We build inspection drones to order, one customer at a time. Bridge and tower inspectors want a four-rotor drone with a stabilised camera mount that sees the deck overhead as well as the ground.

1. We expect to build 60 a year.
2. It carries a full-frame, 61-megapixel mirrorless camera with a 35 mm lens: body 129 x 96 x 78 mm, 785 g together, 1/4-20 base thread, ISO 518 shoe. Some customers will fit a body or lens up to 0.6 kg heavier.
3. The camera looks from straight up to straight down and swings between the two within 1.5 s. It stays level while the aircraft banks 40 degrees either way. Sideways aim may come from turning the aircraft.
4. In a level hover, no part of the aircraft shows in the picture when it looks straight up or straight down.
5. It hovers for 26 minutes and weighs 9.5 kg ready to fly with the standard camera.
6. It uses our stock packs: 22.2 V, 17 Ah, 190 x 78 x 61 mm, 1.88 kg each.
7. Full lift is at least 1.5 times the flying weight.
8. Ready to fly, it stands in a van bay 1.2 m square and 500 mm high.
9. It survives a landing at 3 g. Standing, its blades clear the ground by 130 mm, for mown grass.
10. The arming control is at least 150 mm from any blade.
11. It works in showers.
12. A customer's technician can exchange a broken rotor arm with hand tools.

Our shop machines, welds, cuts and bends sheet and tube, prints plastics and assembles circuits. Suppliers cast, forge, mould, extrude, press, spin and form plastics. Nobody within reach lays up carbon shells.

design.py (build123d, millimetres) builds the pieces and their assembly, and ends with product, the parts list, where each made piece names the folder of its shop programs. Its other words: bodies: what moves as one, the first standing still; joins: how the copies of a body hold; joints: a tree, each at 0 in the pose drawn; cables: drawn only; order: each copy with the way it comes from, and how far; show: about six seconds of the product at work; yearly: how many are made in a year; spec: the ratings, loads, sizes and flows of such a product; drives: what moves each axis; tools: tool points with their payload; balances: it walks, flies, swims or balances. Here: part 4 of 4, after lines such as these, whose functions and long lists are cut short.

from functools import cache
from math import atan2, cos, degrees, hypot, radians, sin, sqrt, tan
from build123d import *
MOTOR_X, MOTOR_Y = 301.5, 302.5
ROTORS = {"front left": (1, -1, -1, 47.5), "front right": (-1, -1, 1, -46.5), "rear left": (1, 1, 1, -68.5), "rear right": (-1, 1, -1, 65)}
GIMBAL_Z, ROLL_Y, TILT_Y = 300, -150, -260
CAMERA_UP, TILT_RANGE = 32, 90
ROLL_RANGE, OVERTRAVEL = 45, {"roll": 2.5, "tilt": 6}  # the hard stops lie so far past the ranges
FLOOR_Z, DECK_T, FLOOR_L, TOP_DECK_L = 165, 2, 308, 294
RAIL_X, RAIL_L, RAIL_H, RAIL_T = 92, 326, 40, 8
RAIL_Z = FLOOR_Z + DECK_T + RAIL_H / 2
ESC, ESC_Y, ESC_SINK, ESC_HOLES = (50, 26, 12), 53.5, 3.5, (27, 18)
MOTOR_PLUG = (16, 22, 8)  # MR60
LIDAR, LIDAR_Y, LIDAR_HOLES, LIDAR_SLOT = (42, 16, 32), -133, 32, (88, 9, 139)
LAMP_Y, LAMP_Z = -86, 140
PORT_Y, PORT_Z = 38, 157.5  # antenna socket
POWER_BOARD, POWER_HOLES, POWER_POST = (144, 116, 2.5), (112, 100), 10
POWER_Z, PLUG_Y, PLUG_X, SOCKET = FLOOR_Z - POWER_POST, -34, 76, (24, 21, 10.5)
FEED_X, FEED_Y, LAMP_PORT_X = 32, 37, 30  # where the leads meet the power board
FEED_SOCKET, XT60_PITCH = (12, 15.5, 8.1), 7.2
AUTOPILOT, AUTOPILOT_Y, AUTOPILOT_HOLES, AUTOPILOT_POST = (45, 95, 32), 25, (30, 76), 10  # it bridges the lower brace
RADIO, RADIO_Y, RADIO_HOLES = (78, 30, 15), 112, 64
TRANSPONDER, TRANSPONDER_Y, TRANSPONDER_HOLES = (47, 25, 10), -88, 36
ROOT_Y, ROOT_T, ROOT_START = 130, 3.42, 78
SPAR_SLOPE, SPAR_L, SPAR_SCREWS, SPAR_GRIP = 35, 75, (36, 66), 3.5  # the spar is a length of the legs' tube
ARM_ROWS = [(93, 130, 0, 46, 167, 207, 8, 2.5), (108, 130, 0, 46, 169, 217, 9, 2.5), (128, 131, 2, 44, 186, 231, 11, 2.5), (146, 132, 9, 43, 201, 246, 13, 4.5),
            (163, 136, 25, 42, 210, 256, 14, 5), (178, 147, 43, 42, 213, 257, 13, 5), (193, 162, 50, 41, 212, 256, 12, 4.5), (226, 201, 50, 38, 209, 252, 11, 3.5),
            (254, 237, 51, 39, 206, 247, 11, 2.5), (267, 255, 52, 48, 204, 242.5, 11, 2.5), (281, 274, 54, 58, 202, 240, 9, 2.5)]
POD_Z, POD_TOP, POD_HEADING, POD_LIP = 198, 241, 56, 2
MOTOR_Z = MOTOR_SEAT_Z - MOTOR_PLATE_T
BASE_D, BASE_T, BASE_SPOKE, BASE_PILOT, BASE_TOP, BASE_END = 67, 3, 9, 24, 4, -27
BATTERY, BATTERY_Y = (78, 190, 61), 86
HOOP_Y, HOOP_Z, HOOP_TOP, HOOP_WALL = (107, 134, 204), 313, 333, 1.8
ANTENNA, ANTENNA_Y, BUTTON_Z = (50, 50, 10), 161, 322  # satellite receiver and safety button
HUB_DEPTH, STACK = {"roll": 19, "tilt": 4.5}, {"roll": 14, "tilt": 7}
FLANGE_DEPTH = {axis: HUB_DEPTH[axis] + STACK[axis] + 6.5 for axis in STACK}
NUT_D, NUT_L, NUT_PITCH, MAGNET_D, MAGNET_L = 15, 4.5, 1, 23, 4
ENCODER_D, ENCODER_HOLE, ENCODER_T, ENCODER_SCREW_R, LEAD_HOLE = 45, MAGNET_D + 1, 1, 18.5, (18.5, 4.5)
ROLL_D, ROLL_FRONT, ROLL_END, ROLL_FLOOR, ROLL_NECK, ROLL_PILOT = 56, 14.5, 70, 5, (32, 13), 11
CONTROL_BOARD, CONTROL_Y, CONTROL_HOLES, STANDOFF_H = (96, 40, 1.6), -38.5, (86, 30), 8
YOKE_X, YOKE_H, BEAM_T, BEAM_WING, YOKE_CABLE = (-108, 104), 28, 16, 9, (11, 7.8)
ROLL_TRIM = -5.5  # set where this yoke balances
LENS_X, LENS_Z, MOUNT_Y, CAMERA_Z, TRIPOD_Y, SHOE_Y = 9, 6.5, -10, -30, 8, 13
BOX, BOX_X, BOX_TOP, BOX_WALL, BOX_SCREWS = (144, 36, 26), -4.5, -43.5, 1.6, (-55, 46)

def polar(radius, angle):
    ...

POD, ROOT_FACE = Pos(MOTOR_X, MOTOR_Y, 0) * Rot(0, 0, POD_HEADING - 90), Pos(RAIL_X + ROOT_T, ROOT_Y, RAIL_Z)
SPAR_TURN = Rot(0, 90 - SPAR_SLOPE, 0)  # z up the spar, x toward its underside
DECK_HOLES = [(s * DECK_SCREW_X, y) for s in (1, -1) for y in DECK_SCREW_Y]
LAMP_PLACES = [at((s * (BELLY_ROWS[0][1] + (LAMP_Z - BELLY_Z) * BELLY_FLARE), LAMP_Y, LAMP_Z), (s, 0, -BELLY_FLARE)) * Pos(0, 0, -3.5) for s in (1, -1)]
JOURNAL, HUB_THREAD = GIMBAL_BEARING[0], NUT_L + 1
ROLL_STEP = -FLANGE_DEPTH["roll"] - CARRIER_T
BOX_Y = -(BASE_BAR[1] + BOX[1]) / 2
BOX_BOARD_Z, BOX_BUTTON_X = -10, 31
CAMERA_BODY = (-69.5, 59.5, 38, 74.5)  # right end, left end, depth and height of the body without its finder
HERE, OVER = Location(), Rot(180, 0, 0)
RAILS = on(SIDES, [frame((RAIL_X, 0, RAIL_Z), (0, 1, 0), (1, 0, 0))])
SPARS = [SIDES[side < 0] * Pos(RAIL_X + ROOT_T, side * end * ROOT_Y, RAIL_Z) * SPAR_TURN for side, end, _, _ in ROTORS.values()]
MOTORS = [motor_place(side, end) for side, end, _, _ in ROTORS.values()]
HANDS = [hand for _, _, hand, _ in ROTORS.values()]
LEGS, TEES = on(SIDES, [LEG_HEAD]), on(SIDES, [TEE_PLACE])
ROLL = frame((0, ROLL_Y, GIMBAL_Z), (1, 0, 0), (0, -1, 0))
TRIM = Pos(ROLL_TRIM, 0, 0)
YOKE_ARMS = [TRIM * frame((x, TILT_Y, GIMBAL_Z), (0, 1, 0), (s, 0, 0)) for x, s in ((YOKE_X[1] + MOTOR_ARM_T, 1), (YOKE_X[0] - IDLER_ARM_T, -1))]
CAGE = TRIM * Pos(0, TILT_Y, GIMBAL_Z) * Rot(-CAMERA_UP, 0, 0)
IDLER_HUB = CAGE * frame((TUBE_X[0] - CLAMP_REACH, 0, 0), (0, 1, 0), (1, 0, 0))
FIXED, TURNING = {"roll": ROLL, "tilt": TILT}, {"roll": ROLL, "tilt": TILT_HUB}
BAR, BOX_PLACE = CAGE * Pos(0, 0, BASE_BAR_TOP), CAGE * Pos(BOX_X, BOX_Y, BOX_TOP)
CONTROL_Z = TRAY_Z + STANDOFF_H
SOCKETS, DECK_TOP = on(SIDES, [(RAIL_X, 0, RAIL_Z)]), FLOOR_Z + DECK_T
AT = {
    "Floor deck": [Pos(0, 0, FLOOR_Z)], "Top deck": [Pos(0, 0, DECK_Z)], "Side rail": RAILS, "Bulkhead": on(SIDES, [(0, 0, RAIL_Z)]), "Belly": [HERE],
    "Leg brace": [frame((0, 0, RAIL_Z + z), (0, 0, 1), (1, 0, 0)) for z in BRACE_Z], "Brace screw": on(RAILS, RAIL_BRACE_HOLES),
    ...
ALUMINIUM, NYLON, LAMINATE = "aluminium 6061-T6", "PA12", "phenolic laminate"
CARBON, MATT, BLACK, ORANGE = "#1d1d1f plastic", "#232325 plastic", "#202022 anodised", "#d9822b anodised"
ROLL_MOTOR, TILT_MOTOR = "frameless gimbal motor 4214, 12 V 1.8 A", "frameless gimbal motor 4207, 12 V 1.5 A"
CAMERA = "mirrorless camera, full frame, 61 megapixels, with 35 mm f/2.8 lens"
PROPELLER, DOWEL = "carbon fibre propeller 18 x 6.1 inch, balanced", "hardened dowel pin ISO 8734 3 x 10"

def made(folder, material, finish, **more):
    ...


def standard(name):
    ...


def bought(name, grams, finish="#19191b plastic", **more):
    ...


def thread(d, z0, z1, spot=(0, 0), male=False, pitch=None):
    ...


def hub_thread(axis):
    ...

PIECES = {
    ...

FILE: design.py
    "Isolator screw": standard("ISO7380 M3x6"),
    "Tray": made("tray", ALUMINIUM, BLACK),
    "Tray screw": standard("ISO10642 M3x8"),
    "Canopy post": made("canopy_post", NYLON, MATT),
    "Strut post": made("strut_post", NYLON, MATT),
    "Foot screw": standard("TAPPING 2.9x9.5"),
    "Canopy insert": {"bought": "INSERT M3x4"},
    "Strut insert": {"bought": "INSERT M4x6"},
    "Battery pad": bought("self-adhesive foam strip 12 x 2, cut to 70", 0.3, "black rubber", material="foam"),
    "Battery fence": made("battery_fence", NYLON, MATT),
    "Fence screw": standard("TAPPING 2.9x9.5"),
    "Fence pad": bought("self-adhesive foam strip 12 x 2, cut to 110", 0.5, "black rubber", material="foam"),
    "Battery": bought("lithium polymer battery pack 6S 22.2 V 17 Ah 15 C, with protection and thermistor", 1880, "#b9bcc0 plastic"),
    "Battery strap": bought("battery strap 20 mm, webbing with cam buckle", 12, "black fabric", material="fabric"),
    "Canopy": made("canopy", "ABS", CARBON),
    "Canopy screw": bought("knurled thumb screw DIN 653 M3 x 6", 2.5, "blackened steel", threads=[thread(3, 0, -6, male=True)]),
    "Canopy washer": bought("rubber retaining washer 2.7 x 7 x 1, EPDM", 0.1, "black rubber", material="rubber EPDM"),
    "Well nut": bought("well nut M3, rubber with brass thread", 1, "black rubber", material="rubber", threads=[thread(3, -4, -13)]),
    "Strut screw": standard("ISO7380 M3x16"),
    "Left strut": made("left_strut", ALUMINIUM, BLACK),
    "Right strut": made("right_strut", ALUMINIUM, BLACK),
    "Hoop insert": {"bought": "INSERT M3x4"},
    "Latch plate": made("latch_plate", ALUMINIUM, BLACK),
    "Thumb screw": bought("thumb screw M4 x 14", 4, "blackened steel", threads=[thread(4, 0, -14, male=True)]),
    "Hoop": made("hoop", NYLON, MATT),
    "Hoop screw": standard("ISO10642 M3x10"),
    "Hoop cover": made("hoop_cover", NYLON, MATT),
    "Hoop cover screw": standard("TAPPING 2.9x9.5"),
    "Satellite antenna": bought("dual-band RTK satellite receiver with antenna and compass, 5 V 1 W", 45),
    "Standoff": standard("STANDOFF M3x8"),
    "Gimbal controller": made("gimbal_controller", "FR4", "green plastic"),
    "Controller screw": standard("ISO7380 M3x6"),
    "Pedestal": made("pedestal", ALUMINIUM, BLACK),
    "Pedestal screw": standard("ISO7380 M4x10"),
    "Roll housing": made("roll_housing", ALUMINIUM, BLACK),
    "Housing screw": standard("ISO7380 M4x10"),
    "Roll carrier": made("roll_carrier", ALUMINIUM, "aluminium"),
    "Tilt carrier": made("tilt_carrier", ALUMINIUM, "aluminium"),
    "Carrier screw": standard("ISO7380 M2.5x6"),
    "Roll stator": bought(ROLL_MOTOR, 62, "copper"),
    "Tilt stator": bought(TILT_MOTOR, 34, "copper"),
    "Roll rotor": bought(ROLL_MOTOR, 50, "blackened steel"),
    "Tilt rotor": bought(TILT_MOTOR, 30, "blackened steel"),
    "Roll hub": made("roll_hub", ALUMINIUM, BLACK, threads=hub_thread("roll")),
    "Tilt hub": made("tilt_hub", ALUMINIUM, BLACK, threads=hub_thread("tilt")),
    "Gimbal bearing outer": standard("BEARING 6801"),
    "Gimbal bearing inner": standard("BEARING 6801"),
    "Gimbal spring": bought("wave spring washer for a 21 mm bearing, 1.7 high, 40 N at 0.6", 0.2, "steel", material="spring steel", flexible=True),
    "Roll spacer": made("roll_spacer", ALUMINIUM, "aluminium"),
    "Tilt spacer": made("tilt_spacer", ALUMINIUM, "aluminium"),
    "Lead grommet": bought("split sleeve grommet, silicone, 4.7 x 3.5 x 5", 0.1, "black rubber", material="silicone"),
    "Magnet nut": made("magnet_nut", "brass C360", "brass", threads=[thread(JOURNAL, 0, -NUT_L, pitch=NUT_PITCH)]),
    "Encoder magnet": bought("ring magnet 23 x 15 x 4, neodymium, magnetised across", 7, "chrome"),
    "Encoder board": made("encoder_board", "FR4", "green plastic"),
    "Encoder screw": standard("ISO4762 M2x5"),
    "Roll stop pin": bought(DOWEL, 0.6, "steel", material="bearing steel 100Cr6"),
    "Yoke beam": made("yoke_beam", ALUMINIUM, BLACK),
    "Beam screw": standard("ISO4762 M3x8"),
    "Yoke dowel": bought(DOWEL, 0.6, "steel", material="bearing steel 100Cr6"),
    "Beam cover": made("beam_cover", NYLON, MATT),
    "Motor arm": made("motor_arm", ALUMINIUM, BLACK),
    "Idler arm": made("idler_arm", ALUMINIUM, BLACK),
    "Motor cover": made("motor_cover", NYLON, MATT),
    "Idler cover": made("idler_cover", NYLON, MATT),
    "Yoke screw": standard("ISO4762 M3x12"),
    "Cover screw": standard("ISO4762 M2x6"),
    "Yoke grommet": bought("split sleeve grommet, silicone, 8 x 6.8 x 27", 0.3, "black rubber", material="silicone"),
    "Idler bearing outer": standard("BEARING 688"),
    "Idler bearing inner": standard("BEARING 688"),
    "Idler hub": made("idler_hub", ALUMINIUM, BLACK),
    "Idler grommet": bought("split sleeve grommet, silicone, 6.2 x 5 x 7.8", 0.1, "black rubber", material="silicone"),
    "Tilt stop pin": bought("hardened dowel pin ISO 8734 3 x 6", 0.3, "steel", material="bearing steel 100Cr6"),
    "Tube clamp": made("tube_clamp", ALUMINIUM, BLACK),
    "Clamp screw": standard("ISO4762 M2.5x8"),
    "Clamp lever": bought("ratcheting clamping lever screw M3 x 10", 3, "blackened steel", threads=[thread(3, 0, -10, male=True)]),
    "Cage tube": made("cage_tube", ALUMINIUM, BLACK),
    "Base bar": made("base_bar", ALUMINIUM, BLACK),
    "Tube screw": standard("ISO4762 M4x12"),
    "Collar": made("collar", ALUMINIUM, BLACK),
    "Collar screw": standard("ISO4762 M3x8"),
    "Cage rod": made("cage_rod", ALUMINIUM, BLACK),
    "Top bar": made("top_bar", ALUMINIUM, BLACK),
    "Top bar screw": standard("ISO4762 M3x10"),
    "Shoe block": made("shoe_block", ALUMINIUM, BLACK),
    "Shoe screw": standard("ISO7380 M4x10"),
    "Camera slide": made("camera_slide", ALUMINIUM, BLACK),
    "Camera plate": made("camera_plate", LAMINATE, CARBON),
    "Tripod screw": bought("camera screw 1/4-20 UNC x 12", 4, "stainless steel", threads=[thread(6.35, 0, -12, male=True, pitch=1.27)]),
    "Slide screw": standard("ISO4762 M3x14"),
    "Safety catch": bought("sprung index plunger M6, 3 mm pin, with pull knob", 5, "blackened steel", threads=[thread(6, 0, -10, male=True)]),
    "Camera pin": bought(DOWEL, 0.6, "steel", material="bearing steel 100Cr6"),
    "Video plug": bought("right-angle micro HDMI plug for a plug-in micro-coax lead", 2),
    "Camera": bought(CAMERA, 665, threads=[thread(6.35, CAMERA_Z, CAMERA_Z + 6.5, (LENS_X, TRIPOD_Y), pitch=1.27)]),
    "Lens": bought(CAMERA, 118),
    "Lens glass": bought(CAMERA, 2, "#1b2a4a plastic"),
    "Camera box": made("camera_box", NYLON, "#2e2e30 plastic"),
    "Box insert": {"bought": "INSERT M3x4"},
    "Box screw": standard("ISO4762 M3x25"),
    "Box lid": made("box_lid", NYLON, "#2e2e30 plastic"),
    "Camera board": made("camera_board", "FR4", "green plastic"),
    "Small tapping screw": standard("TAPPING 2.2x6.5"),
    "Box button": bought("miniature push button, 4 mm bush", 1),
}


def copies(piece, *numbers):
    return [f"{piece}-{n}" for n in numbers or range(1, len(AT[piece]) + 1)]


def every(*pieces):
    return [name for piece in pieces for name in copies(piece)]


def of_rotor(piece, k):
    """The numbers of the copies that belong to rotor k."""
    each = len(AT[piece]) // len(ROTORS)
    return range(k * each + 1, (k + 1) * each + 1)


def point(place, spot):
    return [round(v, 3) for v in (place * Pos(*spot)).position]


def heading(place, way):
    return [round(v, 6) for v in ((place * Pos(*way)).position - place.position).normalized()]


# ---------------------------------------------------------------- bodies and joins
def same_hand(k):
    return sum(hand == HANDS[k] for hand in HANDS[:k + 1])


PROPELLERS = [("Propeller CCW" if hand > 0 else "Propeller CW", same_hand(k)) for k, hand in enumerate(HANDS)]
ARMS, CUFFS = ([f"{piece} {'A' if hand > 0 else 'B'}-{same_hand(k)}" for k, hand in enumerate(HANDS)] for piece in ("Arm", "Cuff"))
SPINNING = ("Motor bearing inner", "Bearing spacer", "Motor shaft", "Motor rotor", "Bell", "Bell set screw", "Propeller adapter", "Propeller plate", "Propeller screw", "Shaft nut")
# The tray and all on it float on the isolators, and count to the airframe
# The yoke's trim, the cage's height, its top bar and the camera's slide are set by hand and clamped, and count to yoke and cage
BODIES = {
    "airframe": ["Floor deck-1"],
    **{f"{name} rotor": copies(*PROPELLERS[k]) + [c for piece in SPINNING for c in copies(piece, *of_rotor(piece, k))] for k, name in enumerate(ROTORS)},
    "yoke": every("Roll hub", "Roll rotor", "Roll stop pin", "Yoke beam", "Beam screw", "Beam cover", "Motor arm", "Idler arm", "Motor cover", "Idler cover", "Yoke screw", "Cover screw",
                  "Roll spacer", "Yoke dowel", "Yoke grommet", "Tilt carrier", "Tilt stator", "Idler bearing outer")
    + copies("Gimbal bearing inner", 1, 2) + copies("Gimbal bearing outer", 3, 4) + copies("Gimbal spring", 2) + copies("Magnet nut", 1)
    + copies("Encoder magnet", 1) + copies("Lead grommet", 2) + copies("Encoder board", 2) + copies("Encoder screw", 3, 4) + copies("Carrier screw", 5, 6, 7),
    "cage": every("Tilt hub", "Tilt spacer", "Tilt rotor", "Idler hub", "Idler grommet", "Idler bearing inner", "Tilt stop pin", "Tube clamp", "Clamp screw", "Clamp lever", "Cage tube",
                  "Base bar", "Tube screw", "Collar", "Collar screw", "Cage rod", "Top bar", "Top bar screw", "Shoe block", "Camera slide", "Camera plate", "Tripod screw", "Slide screw",
                  "Shoe screw", "Safety catch", "Camera pin", "Video plug", "Camera", "Lens", "Lens glass", "Camera box", "Box insert", "Box screw", "Box lid", "Camera board",
                  "Small tapping screw", "Box button")
    + copies("Gimbal bearing inner", 3, 4) + copies("Magnet nut", 2) + copies("Encoder magnet", 2),
}


def joined(pieces, hosts, how):
    """Shares the pieces out evenly among the hosts."""
    return [[piece, hosts[k * len(hosts) // len(pieces)], how] for k, piece in enumerate(pieces)]


# Straps are drawn tight in their cam buckles
# Every screw in metal and both magnet nuts are set with threadlocker, which is not listed
JOINS = (joined(every("Spar"), every("Root flange"), "weld") + joined(CUFFS, every("Spar"), "glue") + joined(ARMS, every("Spar"), "glue") + joined(every("Plate insert"), ARMS, "press")
         + joined(every("Spar nut"), every("Spar"), "crimp") + joined(every("Motor stator"), every("Motor base"), "glue")
         + joined(every("Motor bearing outer")[1::2], every("Motor base"), "press") + joined(every("Motor rotor"), every("Bell"), "glue")
         + joined(every("Skid"), every("Skid tee"), "clamp") + joined(every("Skid sleeve"), every("Skid"), "glue")
         + joined(every("Battery socket", "Feed socket"), every("Power board"), "solder") + joined(every("Battery plug", "Feed plug"), every("Battery socket", "Feed socket"), "press")
         + joined(every("Motor plug"), every("Speed controller"), "press") + joined(every("Antenna plug"), every("Antenna socket"), "press")
         + joined(every("Lamp"), every("Belly"), "glue") + joined(every("Standoff"), every("Tray"), "press")
         + joined(every("Canopy insert"), every("Canopy post"), "press") + joined(every("Strut insert"), every("Strut post"), "press")
         + joined(every("Hoop insert"), every("Hoop"), "press") + joined(every("Box insert"), every("Camera box"), "press")
         + joined(every("Satellite antenna"), every("Hoop cover"), "glue") + joined(every("Box button"), every("Box lid"), "glue")
         + [[strap_name, held, "tie"] for strap_name in every("Battery strap") for held in every("Battery", "Tray")]
         + joined(every("Roll stator", "Tilt stator"), every("Roll carrier", "Tilt carrier"), "glue") + joined(every("Roll rotor", "Tilt rotor"), every("Roll hub", "Tilt hub"), "glue")
         + joined(every("Gimbal bearing outer")[::2], every("Roll carrier", "Tilt carrier"), "press") + joined(every("Encoder magnet"), every("Magnet nut"), "glue")
         + joined(every("Roll stop pin", "Tilt stop pin", "Idler bearing inner", "Video plug"), every("Roll hub", "Idler hub", "Idler hub", "Camera"), "press")
         + joined(every("Yoke dowel"), every("Yoke beam"), "press") + joined(every("Camera pin"), every("Camera slide"), "press")
         + joined(every("Lead grommet", "Idler grommet"), every("Roll carrier", "Tilt carrier", "Idler hub"), "press") + joined(every("Yoke grommet"), every("Yoke beam"), "press")
         + joined(every("Battery pad"), every("Tray"), "glue") + joined(every("Fence pad"), every("Battery fence"), "glue") + joined(every("Tube clamp"), every("Cage tube"), "clamp"))


# ---------------------------------------------------------------- order of assembly
OUT, BACK = (0, 0, 1), (0, 0, -1)


def put(piece, *numbers, way=OUT, travel=30):
    """Steps that bring copies in from way, which is in each copy's own axes."""
    steps = {}
    for name in copies(piece, *numbers):
        steps.setdefault(tuple(heading(AT[piece][int(name.rpartition("-")[2]) - 1], way)), []).append(name)
    return [{"put": names, "from": list(direction), "travel": travel} for direction, names in steps.items()]


def bearing(kind, n, way):
    return [{**put(f"{kind} bearing outer", n, way=way, travel=10)[0], "put": [f"{kind} bearing outer-{n}", f"{kind} bearing inner-{n}"]}]


def group(name, first, steps, place=HERE, way=OUT, travel=60):
    """Built aside on first, then brought in from way, in the axes of place."""
    return [{"group": name, "steps": [{"put": first if isinstance(first, list) else [first]}, *steps]}, {"put": [f"@{name}"], "from": heading(place, way), "travel": travel}]


def arm_steps(k, name):
    n = k + 1
    motor = (bearing("Motor", 2 * n, BACK) + put("Bearing spacer", n) + put("Motor spring", n) + bearing("Motor", 2 * n - 1, OUT) + put("Motor stator", n, way=BACK)
             + put("Motor shaft", n, travel=90))
    sleeves = [{"put": [piece], "from": heading(SPARS[k], OUT), "travel": SPAR_L + 20} for piece in (CUFFS[k], ARMS[k])]
    arm = (put("Spar", n) + put("Spar nut", *of_rotor("Spar nut", k), travel=10) + sleeves + put("Spar screw", *of_rotor("Spar screw", k))
           + put("Plate insert", *of_rotor("Plate insert", k), travel=40) + put("Motor plate", n, way=BACK, travel=40) + put("Plate screw", *of_rotor("Plate screw", k), travel=45)
           + group(f"{name} motor", f"Motor base-{n}", motor, way=BACK, travel=45) + put("Motor screw", *of_rotor("Motor screw", k), travel=40))
    return group(f"{name} arm", f"Root flange-{n}", arm, RAILS[ROTORS[name][0] < 0], travel=40) + put("Arm screw", *of_rotor("Arm screw", k), travel=12)


def gear_steps(n):
    skid = put("Skid", n, travel=280) + put("Tee screw", 2 * n - 1, 2 * n) + put("Skid sleeve", 2 * n - 1, 2 * n, travel=50)
    return put("Leg", n, way=BACK, travel=45) + group(f"skid {n}", f"Skid tee-{n}", skid, TEES[n - 1], BACK, 45)


def gimbal_motor_steps(axis, n):
    title = axis.capitalize()
    hub = put(f"{title} rotor", way=BACK) + (put("Roll stop pin") if axis == "roll" else [])
    nut = put("Encoder magnet", n, way=BACK)
    steps = (bearing("Gimbal", 2 * n - 1, OUT) + put(f"{title} spacer", way=BACK) + put("Gimbal spring", n, way=BACK) + bearing("Gimbal", 2 * n, BACK)
             + put("Lead grommet", n) + put(f"{title} stator") + group(f"{axis} shaft", f"{title} hub-1", hub, FIXED[axis], travel=40)
             + put("Magnet nut", n, way=BACK) + nut + put("Encoder board", n) + put("Encoder screw", 2 * n - 1, 2 * n))
    return group(f"{axis} motor", f"{title} carrier-1", steps, FIXED[axis])


BELLY_STEPS = put("Lamp", way=BACK, travel=12) + put("Antenna socket", way=BACK) + put("Panel nut", 2)
CHASSIS_STEPS = (
    [{"put": ["Floor deck-1"]}] + put("Side rail", way=(0, 1, 0)) + put("Deck screw", *range(1, len(DECK_HOLES) + 1)) + put("Bulkhead") + put("Bulkhead screw", 1, 2, 3, 4)
    + put("Speed controller", travel=15) + put("Speed controller screw") + put("Leg brace", 2, way=(1, 0, 0)) + put("Autopilot post") + put("Autopilot") + put("Autopilot screw")
    + put("Leg brace", 1, way=(1, 0, 0)) + put("Brace screw") + put("Radio link") + put("Transponder") + put("Lidar") + put("Avionics screw")
    + put("Board post", way=BACK) + put("Belly post", way=BACK) + put("Post screw")
    + group("power", "Power board-1", put("Battery socket") + put("Feed socket", way=(1, 0, 0)), way=BACK) + put("Power board screw") + put("Feed plug", way=(1, 0, 0))
    + group("belly", "Belly-1", BELLY_STEPS, way=BACK) + put("Belly screw")
    + [step for k, name in enumerate(ROTORS) for step in arm_steps(k, name)] + put("Motor plug", way=(1, 0, 0), travel=10)
    + put("Leg socket", way=(1, 0, 0)) + put("Socket screw") + gear_steps(1) + gear_steps(2) + put("Leg bolt", travel=50) + put("Leg nut") + put("Tee bolt", travel=45) + put("Tee nut")
    + group("top deck", "Top deck-1", put("Isolator") + put("Isolator screw")) + put("Deck screw", *range(len(DECK_HOLES) + 1, 2 * len(DECK_HOLES) + 1)) + put("Bulkhead screw", 5, 6, 7, 8))
ROLL_STEPS = put("Roll housing") + put("Housing screw") + gimbal_motor_steps("roll", 1) + put("Carrier screw", 1, 2, 3, 4)
TRAY_STEPS = (put("Standoff", way=BACK) + put("Canopy post") + put("Strut post") + put("Foot screw") + put("Canopy insert") + put("Strut insert")
              + put("Battery fence") + put("Fence screw") + put("Fence pad") + put("Battery pad")
              + group("roll unit", "Pedestal-1", ROLL_STEPS) + put("Pedestal screw") + put("Gimbal controller") + put("Controller screw"))
MOTOR_ARM_STEPS = gimbal_motor_steps("tilt", 2) + put("Carrier screw", 5, 6, 7) + put("Tube clamp", 2, way=(-1, 0, 0)) + put("Clamp screw", 3, 4)
IDLER_ARM_STEPS = (bearing("Idler", 1, BACK) + group("idler", "Idler hub-1", put("Tilt stop pin", way=BACK) + put("Idler grommet"), IDLER_HUB)
                   + put("Tube clamp", 1, way=(-1, 0, 0)) + put("Clamp screw", 1, 2))
CAMERA_STEPS = (group("slide", "Camera slide-1", put("Camera pin") + put("Camera plate"), CAGE, BACK) + put("Tripod screw") + put("Shoe block", way=(0, 1, 0), travel=45))
BOX_STEPS = (put("Box insert") + put("Camera board") + put("Small tapping screw", 1, 2, 3, 4)
             + group("lid", "Box lid-1", put("Box button", way=BACK), CAGE, BACK) + put("Small tapping screw", 5, 6, 7, 8))
FRAME_STEPS = put("Cage tube") + put("Tube screw") + group("box", "Camera box-1", BOX_STEPS, CAGE, (0, -1, 0)) + put("Box screw")
GIMBAL_STEPS = (group("beam", "Yoke beam-1", put("Yoke dowel"), ROLL) + put("Beam screw") + put("Beam cover") + put("Cover screw", 1, 2, 3, 4)
                + group("motor arm", "Motor arm-1", MOTOR_ARM_STEPS, YOKE_ARMS[0], travel=10) + group("idler arm", "Idler arm-1", IDLER_ARM_STEPS, YOKE_ARMS[1], travel=10) + put("Yoke screw")
                + put("Yoke grommet", travel=40) + put("Motor cover") + put("Idler cover") + put("Cover screw", *range(5, 13))
                + group("cage frame", "Base bar-1", FRAME_STEPS, CAGE, BACK, 58) + put("Clamp lever") + put("Collar")
                + group("camera", every("Camera", "Lens", "Lens glass"), CAMERA_STEPS, CAGE, (0, -1, 0), 70) + put("Safety catch") + put("Slide screw", travel=16) + put("Video plug", travel=6)
                + group("top bar", "Top bar-1", put("Cage rod", way=BACK) + put("Top bar screw"), CAGE, travel=30) + put("Shoe screw") + put("Collar screw", travel=12))
HOOP_STEPS = (put("Hoop insert") + put("Safety button", way=BACK, travel=16) + put("Panel nut", 1)
              + group("hoop cover", "Hoop cover-1", put("Satellite antenna"), way=BACK) + put("Hoop cover screw"))
CANOPY_STEPS = (put("Well nut") + put("Left strut") + put("Right strut", way=BACK) + group("hoop", "Hoop-1", HOOP_STEPS) + put("Hoop screw") + put("Strut screw"))
ROTOR_STEPS = ([step for n in range(1, 5) for step in group(f"bell {n}", f"Bell-{n}", put("Motor rotor", n), way=BACK, travel=75)] + put("Bell set screw", travel=12)
               + put("Propeller adapter", way=BACK) + put("Propeller CCW", way=BACK) + put("Propeller CW", way=BACK) + put("Propeller plate") + put("Propeller screw") + put("Shaft nut"))
ORDER = (CHASSIS_STEPS + group("tray", "Tray-1", TRAY_STEPS) + put("Tray screw") + GIMBAL_STEPS
         + put("Battery", 1, travel=70) + put("Battery", 2, travel=70) + [{"put": [name], "in_place": "threaded"} for name in every("Battery strap")]
         + group("canopy", "Canopy-1", CANOPY_STEPS, travel=110) + put("Latch plate", 1) + put("Latch plate", 2, way=BACK) + put("Thumb screw") + put("Canopy washer") + put("Canopy screw")
         + ROTOR_STEPS + put("Antenna plug") + put("Battery plug", way=(1, 0, 0), travel=14))


# ---------------------------------------------------------------- cables
def run(body, *spots, place=HERE):
    """Points of a cable on one body, each with its direction."""
    return [[body, point(place, spot), heading(place, way)] for spot, way in spots]


def cable(d, colour, *runs):
    return {"d": d, "finish": f"{colour} rubber", "through": [p for points in runs for p in points]}


def fixed(d, colour, *spots):
    return cable(d, colour, run("airframe", *spots))


X, Y, Z, NX, NY, NZ = (1, 0, 0), (0, 1, 0), (0, 0, 1), (-1, 0, 0), (0, -1, 0), (0, 0, -1)
ESC_FACE, PLUG_Z = RAIL_X - RAIL_T + ESC_SINK - ESC[2], POWER_Z - POWER_BOARD[2] - SOCKET[2] / 2


def battery_lead(s, dy, colour):
    y, front = PLUG_Y + dy, BATTERY_Y - BATTERY[1] / 2
    return fixed(5.5, colour, ((s * (62 + dy), front, 277), NY), ((s * 79, y, 275), (s, 0, -0.4)), ((s * 96, y, 244), NZ), ((s * 100, y - 3, 212), (s * 0.2, 0, -1)),
                 ((s * (PLUG_X + 40), y - 2, PLUG_Z + 20), NZ), ((s * (PLUG_X + 20), y, PLUG_Z), (-s, 0, 0)))


def feed(s, y, colour):
    z = RAIL_Z + 8
    return fixed(4.5, colour, ((s * ESC_FACE, y, z), (-s, 0, 0)), ((s * (FEED_X + 16), y, z), (-s, 0, 0)), ((s * FEED_X, y, POWER_Z + 2 * FEED_SOCKET[0]), NZ))


def phase_lead(s, e, shift):
    """From the motor plug through the rail, the spar and the hollow arm, and between the base's spokes, clear over the magnet ring, to the windings."""
    in_spar = [(*point(ROOT_FACE * SPAR_TURN, (0, 0, z)), 0, tan(radians(SPAR_SLOPE))) for z in (11, SPAR_L - 7)]
    inside = [(x, y, (z0 + z1) / 2, turn, climb) for (x, y, turn, _, z0, z1, *_), climb in zip(ARM_ROWS[5:9:2], (0.05, -0.08))]
    in_pod = [(MOTOR_X - polar(r, POD_HEADING)[0], MOTOR_Y - polar(r, POD_HEADING)[1], MOTOR_Z + z, POD_HEADING, climb) for r, z, climb in ((54, -3, 0), (33, -2.5, 0), (20, -5.5, -0.5))]
    way = [(73, 116, RAIL_Z - 1 + shift, 90, 0), (86, ROOT_Y, RAIL_Z - 2, 0, 0.1), *in_spar, *inside, *in_pod]
    start = ((s * (ESC_FACE + MOTOR_PLUG[2] / 2), e * (ESC_Y + ESC[0] / 2 + MOTOR_PLUG[0]), RAIL_Z + 1.8 * shift), (0, e, 0))
    return fixed(3.5, "black", start, *[((s * (x + polar(shift, turn + 90)[0]), e * (y + polar(shift, turn + 90)[1]), z), (s * cos(radians(turn)), e * sin(radians(turn)), climb))
                                        for x, y, z, turn, climb in way])


def in_roll(dx, dz):
    """Through the hollow roll shaft, where the harness twists."""
    return run("airframe", ((dx, CONTROL_Y - 30, GIMBAL_Z + dz), NY)) + run("yoke", ((dx, ROLL_Y + 20, GIMBAL_Z + dz), NY), ((dx, ROLL_Y - 3, GIMBAL_Z + dz), NY))


def through_roll(x, dx, dz):
    """From the gimbal controller into the roll shaft."""
    return run("airframe", ((x, CONTROL_Y - 14, CONTROL_Z + 5), Z), ((dx, CONTROL_Y - 14, GIMBAL_Z - 16 + dz), Z)) + in_roll(dx, dz)


def along_yoke(s, dz, x):
    """Through the beam and round the corner into an arm's channel at x."""
    y, z = ROLL_Y - YOKE_CABLE[0], GIMBAL_Z + dz
    return run("yoke", ((s * 10 - ROLL_TRIM, y, z), (s, 0, 0)), ((x - s * 6, y, z), (s, 0, 0)), ((x, y - 6, z), NY), ((x, TILT_Y + 45, z), NY), place=TRIM)


PILOT_SIDE, PILOT_Z = AUTOPILOT[0] / 2, DECK_TOP + AUTOPILOT_POST + 8
PILOT_FRONT, PILOT_BACK, RADIO_FRONT = AUTOPILOT_Y - AUTOPILOT[1] / 2, AUTOPILOT_Y + AUTOPILOT[1] / 2, RADIO_Y - RADIO[1] / 2
BOX_LEAD_Z, BOX_LEFT = BOX_TOP - 15, BOX_X - BOX[0] / 2


def camera_lead(k, colour):
    """A twisted pair, one for 12 V and one for CAN, through the roll shaft, the idler arm and the idler's stub."""
    y = -0.8 * k
    return cable(1.5, colour, through_roll(-15 + k, -1.5, k), along_yoke(-1, k, -115.2), run("yoke", ((-115.2, TILT_Y + 5, GIMBAL_Z + k), NY), place=TRIM),
                 run("cage", ((-110.2, y, 0.5 * k), X), ((-107.2, y, 0), X), ((-102.2, y, -5), NZ), ((-102.2, y, -14), NZ), ((-98, y - 18, -42), (0.4, -0.5, -1)),
                     ((BOX_LEFT - 6, BOX_Y + y + 4, BOX_LEAD_Z), X), ((BOX_X - 46, BOX_Y + y + 4, BOX_LEAD_Z + 1), X), place=CAGE))


def video_lead():
    """HDMI on micro-coax: from the radio link up to the tray, through the roll shaft and the motor arm, and through the hollow tilt shaft to the camera."""
    return cable(1.8, "black",
                 run("airframe", ((25, RADIO_FRONT, DECK_TOP + 8), NY), ((62, 62, 182), NY), ((62, -8, 184), NY), ((60, -37, 208), Z), ((60, -37, 232), Z), ((12, -46, 278), (-0.6, 0, 1))),
                 in_roll(0, -2.6), along_yoke(1, -2, 113.5), run("yoke", ((119, TILT_Y + 20, GIMBAL_Z - 2), NY), ((120.5, TILT_Y + 7, GIMBAL_Z), NY), place=TRIM),
                 run("cage", ((114, 0, 0), NX), ((95.5, 0, 0), NX), ((90, 0, -5.5), NZ), ((90, 0, -12), NZ), ((77, 16, -24), (-1, 0.3, 0)), ((CAMERA_BODY[1] + 3, 19, -8), Z), place=CAGE))


# Supply rails
#   22.2 V: two packs in parallel, each by two 10 AWG leads and an XT90 plug to the power board; 70 A in hover at 9.5 kg and 86 A at 10.9 kg, 190 A for seconds at full thrust.
#           Pulling the plugs is the hard stop. Each 60 A speed controller has two 12 AWG leads with an XT60 plug, and a plug with three 14 AWG leads to its motor (48 A peak).
#           The packs have their own protection, and each converter below has a fuse; the motors' lines have none, as a blown one would drop the aircraft.
#   12 V 5 A from the power board, for the gimbal alone (3.4 A at most): the controller's two DRV8313 (2.5 A) drive the roll motor (1.8 A) and the tilt motor (1.5 A).
#   12 V 3 A from the power board, for the radio link alone (0.33 A).
#   5 V 3 A, twice, from the power board: lamps and autopilot, and through that the satellite receiver, transponder and lidar.
#   3.3 V from the gimbal controller: both encoder boards (SPI). The camera board takes 12 V through a fuse of its own and both hollow shafts; the camera has its own cell.
# Signals: the autopilot has a lead to each speed controller and sensor, and to the gimbal controller. The camera's video goes by HDMI to the radio link.
#   The safety button is on the autopilot's safety input, by the satellite receiver's lead, and cuts all four motor outputs. There are no brakes and no fans.
# Leads are threaded with their plugs on: the motors' MR60 pass arm and spar, and the gimbal's SH and Pico-EZmate plugs pass shafts and yoke before the split grommets go in.
# A lead to an avionics unit, an encoder or a gimbal motor is a bundle with its supply and return or its three phases, drawn as one cable
CABLES = [
    *[battery_lead(s, dy, colour) for s, poles in ((1, ("black", "red")), (-1, ("red", "black"))) for dy, colour in zip((-5, 4), poles)],
    *[feed(s, e * (FEED_Y + k * XT60_PITCH / 2), colour) for s in (1, -1) for e in (1, -1) for k, colour in ((-1, "red"), (1, "black"))],
    *[phase_lead(s, e, shift) for s, e, _, _ in ROTORS.values() for shift in (-3.6, 0, 3.6)],
    # autopilot to the speed controllers, radio link, transponder, lidar and power board
    *[fixed(1.5, "grey", ((s * PILOT_SIDE, 62, PILOT_Z), (s, 0, 0)), ((s * ESC_FACE, 62, RAIL_Z + 4), (s, 0, 0))) for s in (1, -1)],
    *[fixed(1.5, "grey", ((s * PILOT_SIDE, -16, PILOT_Z), (s, 0, 0)), ((s * 50, -37, RAIL_Z - 2), NY), ((s * ESC_FACE, -62, RAIL_Z + 4), (s, 0, 0))) for s in (1, -1)],
    fixed(2, "grey", ((12, PILOT_BACK, PILOT_Z), Y), ((12, RADIO_FRONT, DECK_TOP + 8), Y)),
    fixed(2, "grey", ((8, PILOT_FRONT, PILOT_Z), NY), ((8, TRANSPONDER_Y + TRANSPONDER[1] / 2, DECK_TOP + 6), NY)),
    fixed(2, "grey", ((0, PILOT_FRONT, PILOT_Z), NY), ((0, -100, DECK_TOP + 14), NY), ((0, -113, FLOOR_Z), NZ), ((0, LIDAR_Y + LIDAR[1] / 2 + 2, FLOOR_Z - 12), NY)),
    *[fixed(2, "red", ((x, PILOT_FRONT, PILOT_Z), NY), ((x, -64, FLOOR_Z - 2), NZ), ((x, -67, 150), NZ), ((x, -54, POWER_Z - 5), Y)) for x in (-16, 16)],
    fixed(2, "red", ((-12, RADIO_FRONT, DECK_TOP + 8), NY), ((-12, 82, FLOOR_Z - 2), NZ), ((-12, 54, POWER_Z - 5), NY)),
    # power board to the lamps
    *[cable(1.2, colour, run("airframe", ((s * (LAMP_PORT_X + k * 0.65), -55, POWER_Z - 4), NY), ((s * 50, LAMP_Y, POWER_Z - 2 + k * 0.8), (s, 0, 0))),
            run("airframe", ((-s * k * 0.8, 0, -4.5), Z), place=place)) for s, place in zip((1, -1), LAMP_PLACES) for k, colour in ((1, "red"), (-1, "black"))],
    # safety button to the satellite receiver; from there out of the hoop, under the strut and over the rail to a plug, and from its socket in the belly to the autopilot
    fixed(1.5, "grey", ((0, HOOP_Y[2] - 14, BUTTON_Z), NY), ((0, ANTENNA_Y + ANTENNA[1] / 2, BUTTON_Z), NY)),

    fixed(2.5, "black", ((ANTENNA[0] / 2, 152, HOOP_Z + 7), X), ((70, 152, HOOP_Z + 7), X), ((84, 152, HOOP_Z - 1), (1, 0, -0.8)), ((99, 140, 294), (0.2, -0.6, -1)), ((98, 75, 245), (0, -1, -0.8)),
          ((97, PORT_Y, 200), NZ), ((104, PORT_Y, PORT_Z + 10), NZ), ((95, PORT_Y, PORT_Z), NX)),
    fixed(2.5, "black", ((73, PORT_Y, PORT_Z), NX), ((56, PORT_Y, 159), (-1, 0, 0.3)), ((45, PORT_Y + 3, 169), (-0.3, 0.3, 1)), ((PILOT_SIDE, 54, PILOT_Z), NX)),
    # gimbal controller: 12 V from the power board, commands from the autopilot
    *[fixed(1.8, colour, ((-50.3 + 2.3 * k, -15, POWER_Z), Z), ((-47 + k, -31, 166), (0, -0.5, 1)), ((-58, -28 + k, 205), Z), ((-58, -33 + k, 229), Z), ((-46, CONTROL_Y + 2 * k, CONTROL_Z + 8), X))
      for k, colour in ((1, "red"), (-1, "black"))],
    fixed(2, "grey", ((PILOT_SIDE, -9, PILOT_Z), X), ((56, -25, 200), Z), ((56, -30, 229), Z), ((46, CONTROL_Y, CONTROL_Z + 5), NX)),
    # roll motor and roll encoder
    fixed(1.8, "black", ((30, CONTROL_Y - 14, CONTROL_Z + 5), Z), ((5.5, CONTROL_Y - 14, GIMBAL_Z - 16), Z), ((5.5, CONTROL_Y - 30, GIMBAL_Z), NY), ((5.5, ROLL_Y + ROLL_END - 3, GIMBAL_Z), NY),
          ((LEAD_HOLE[0], ROLL_Y - ROLL_STEP + 2, GIMBAL_Z), NY), ((LEAD_HOLE[0], ROLL_Y + FLANGE_DEPTH["roll"] - 1, GIMBAL_Z), NY)),
    fixed(1.5, "grey", ((-30, CONTROL_Y - 14, CONTROL_Z + 5), Z), ((-5.5, CONTROL_Y - 14, GIMBAL_Z - 16), Z), ((-5.5, CONTROL_Y - 30, GIMBAL_Z), NY), ((-5.5, ROLL_Y + ROLL_END - 3, GIMBAL_Z), NY),
          ((-17, ROLL_Y - ROLL_STEP + 3, GIMBAL_Z), NY)),
    # tilt motor, tilt encoder, camera board and camera
    cable(1.5, "black", through_roll(15, 1.5, -1), along_yoke(1, 0, 113.5),
          run("yoke", ((117.2, TILT_Y + 24, GIMBAL_Z), NY), ((113.5, TILT_Y + LEAD_HOLE[0], GIMBAL_Z), NX), ((108.5, TILT_Y + LEAD_HOLE[0], GIMBAL_Z), NX), place=TRIM)),
    cable(1.5, "grey", through_roll(0, 1.5, 1), along_yoke(1, 2, 113.5),
          run("yoke", *[((116.8, TILT_Y + y, GIMBAL_Z + z), (0, -1, rise)) for y, z, rise in ((25, 2.5, 0), (13, 9, 1), (0, 14.5, 0), (-12, 10.5, -0.6), (-17, 3, -5))], place=TRIM)),
    camera_lead(1, "red"), camera_lead(-1, "black"), video_lead(),
    # camera board to its button and to the camera's grip, and the accessory shoe to the camera's side
    cable(1, "grey", run("cage", ((BOX_BUTTON_X, 0, BOX_BOARD_Z - 5), NZ), ((BOX_BUTTON_X, -4, BOX_BOARD_Z - 10), NY), ((BOX_BUTTON_X, -7, BOX_BOARD_Z - 12), (0, -1, -1)), place=BOX_PLACE)),
    cable(3, "black", run("cage", ((BOX_X - 46, BOX_Y - 5, BOX_LEAD_Z + 1), NX), ((BOX_LEFT - 1, BOX_Y - 5, BOX_LEAD_Z), NX), ((BOX_LEFT - 12, BOX_Y - 8, -46), Z), ((-62, -42, -22), (1, 0, 0.9)),
                          ((-44, -42, 8), (0.3, 0.3, 1)), ((-41, -31, 19), Y), place=CAGE)),
    cable(3.5, "grey", run("cage", ((LENS_X + 17, -2, 62), (1, 0, -0.2)), ((56, 2, 52), (1, 0.2, -0.7)), ((69, 10, 34), NZ), ((CAMERA_BODY[1], 14, 21), (-1, 0, -0.4)), place=CAGE)),
]


FULL_THRUST, LANDING = 48, 155  # N: one rotor at 6700 rpm, and one leg's share of a landing at 3 g


def spin(turns):
    return {f"{name} propeller": hand * turns * 360 for name, hand in zip(ROTORS, HANDS)}


product = {
    "name": "Commercial quadcopter with camera gimbal",
    "yearly": 60,
    "pieces": PIECES,
    "bodies": BODIES,
    "joins": JOINS,
    "joints": [
        *[{"name": f"{name} propeller", "type": "hinge", "on": "airframe", "moves": f"{name} rotor", "at": point(place, (0, 0, BASE_END)), "axis": [0, 0, 1]} for name, place in zip(ROTORS, MOTORS)],
        {"name": "roll", "type": "hinge", "on": "airframe", "moves": "yoke", "at": [0, ROLL_Y + HUB_DEPTH["roll"], GIMBAL_Z], "axis": [0, 1, 0], "range": [-ROLL_RANGE, ROLL_RANGE]},
        {"name": "tilt", "type": "hinge", "on": "yoke", "moves": "cage", "at": [0, TILT_Y, GIMBAL_Z], "axis": [-1, 0, 0], "range": [-TILT_RANGE - CAMERA_UP, TILT_RANGE - CAMERA_UP]},
    ],
    "drives": [
        *[{"joint": f"{name} propeller", "by": [f"Motor stator-{k + 1}", f"Motor rotor-{k + 1}"], "rated": 0.75, "peak": 1.2, "speed": 6700 * 6} for k, name in enumerate(ROTORS)],
        {"joint": "roll", "by": ["Roll stator-1", "Roll rotor-1"], "rated": 0.4, "peak": 0.55, "speed": 150},
        {"joint": "tilt", "by": ["Tilt stator-1", "Tilt rotor-1"], "rated": 0.2, "peak": 0.3, "speed": 150},
    ],
    "tools": [{"on": "Camera slide-1", "at": [0, TILT_Y, GIMBAL_Z], "payload_kg": 2.2 - 1.6}],
    "balances": True,
    "cables": CABLES,
    "order": ORDER,
    "show": [
        {"move": {**spin(2), "tilt": -CAMERA_UP}, "seconds": 1},
        {"move": {**spin(6), "tilt": TILT_RANGE - CAMERA_UP}, "seconds": 1.2, "steady": True},
        {"move": {**spin(12), "tilt": -TILT_RANGE - CAMERA_UP}, "seconds": 1.8, "steady": True},
        {"move": {**spin(15), "tilt": -CAMERA_UP, "roll": 30}, "seconds": 0.9, "steady": True},
        {"move": {**spin(18), "roll": -30}, "seconds": 0.9, "steady": True},
        {"move": {**spin(20), "roll": 0, "tilt": 0}, "seconds": 0.8},
    ],
    "spec": {"grams": 9500, "volts": 22.2, "watts": 1550, "run_hours": 26 / 60,
             "loads": [{"on": "Bell-1", "newtons": FULL_THRUST, "way": Z}, {"on": "Side rail-1", "newtons": LANDING, "way": NZ}]},
}
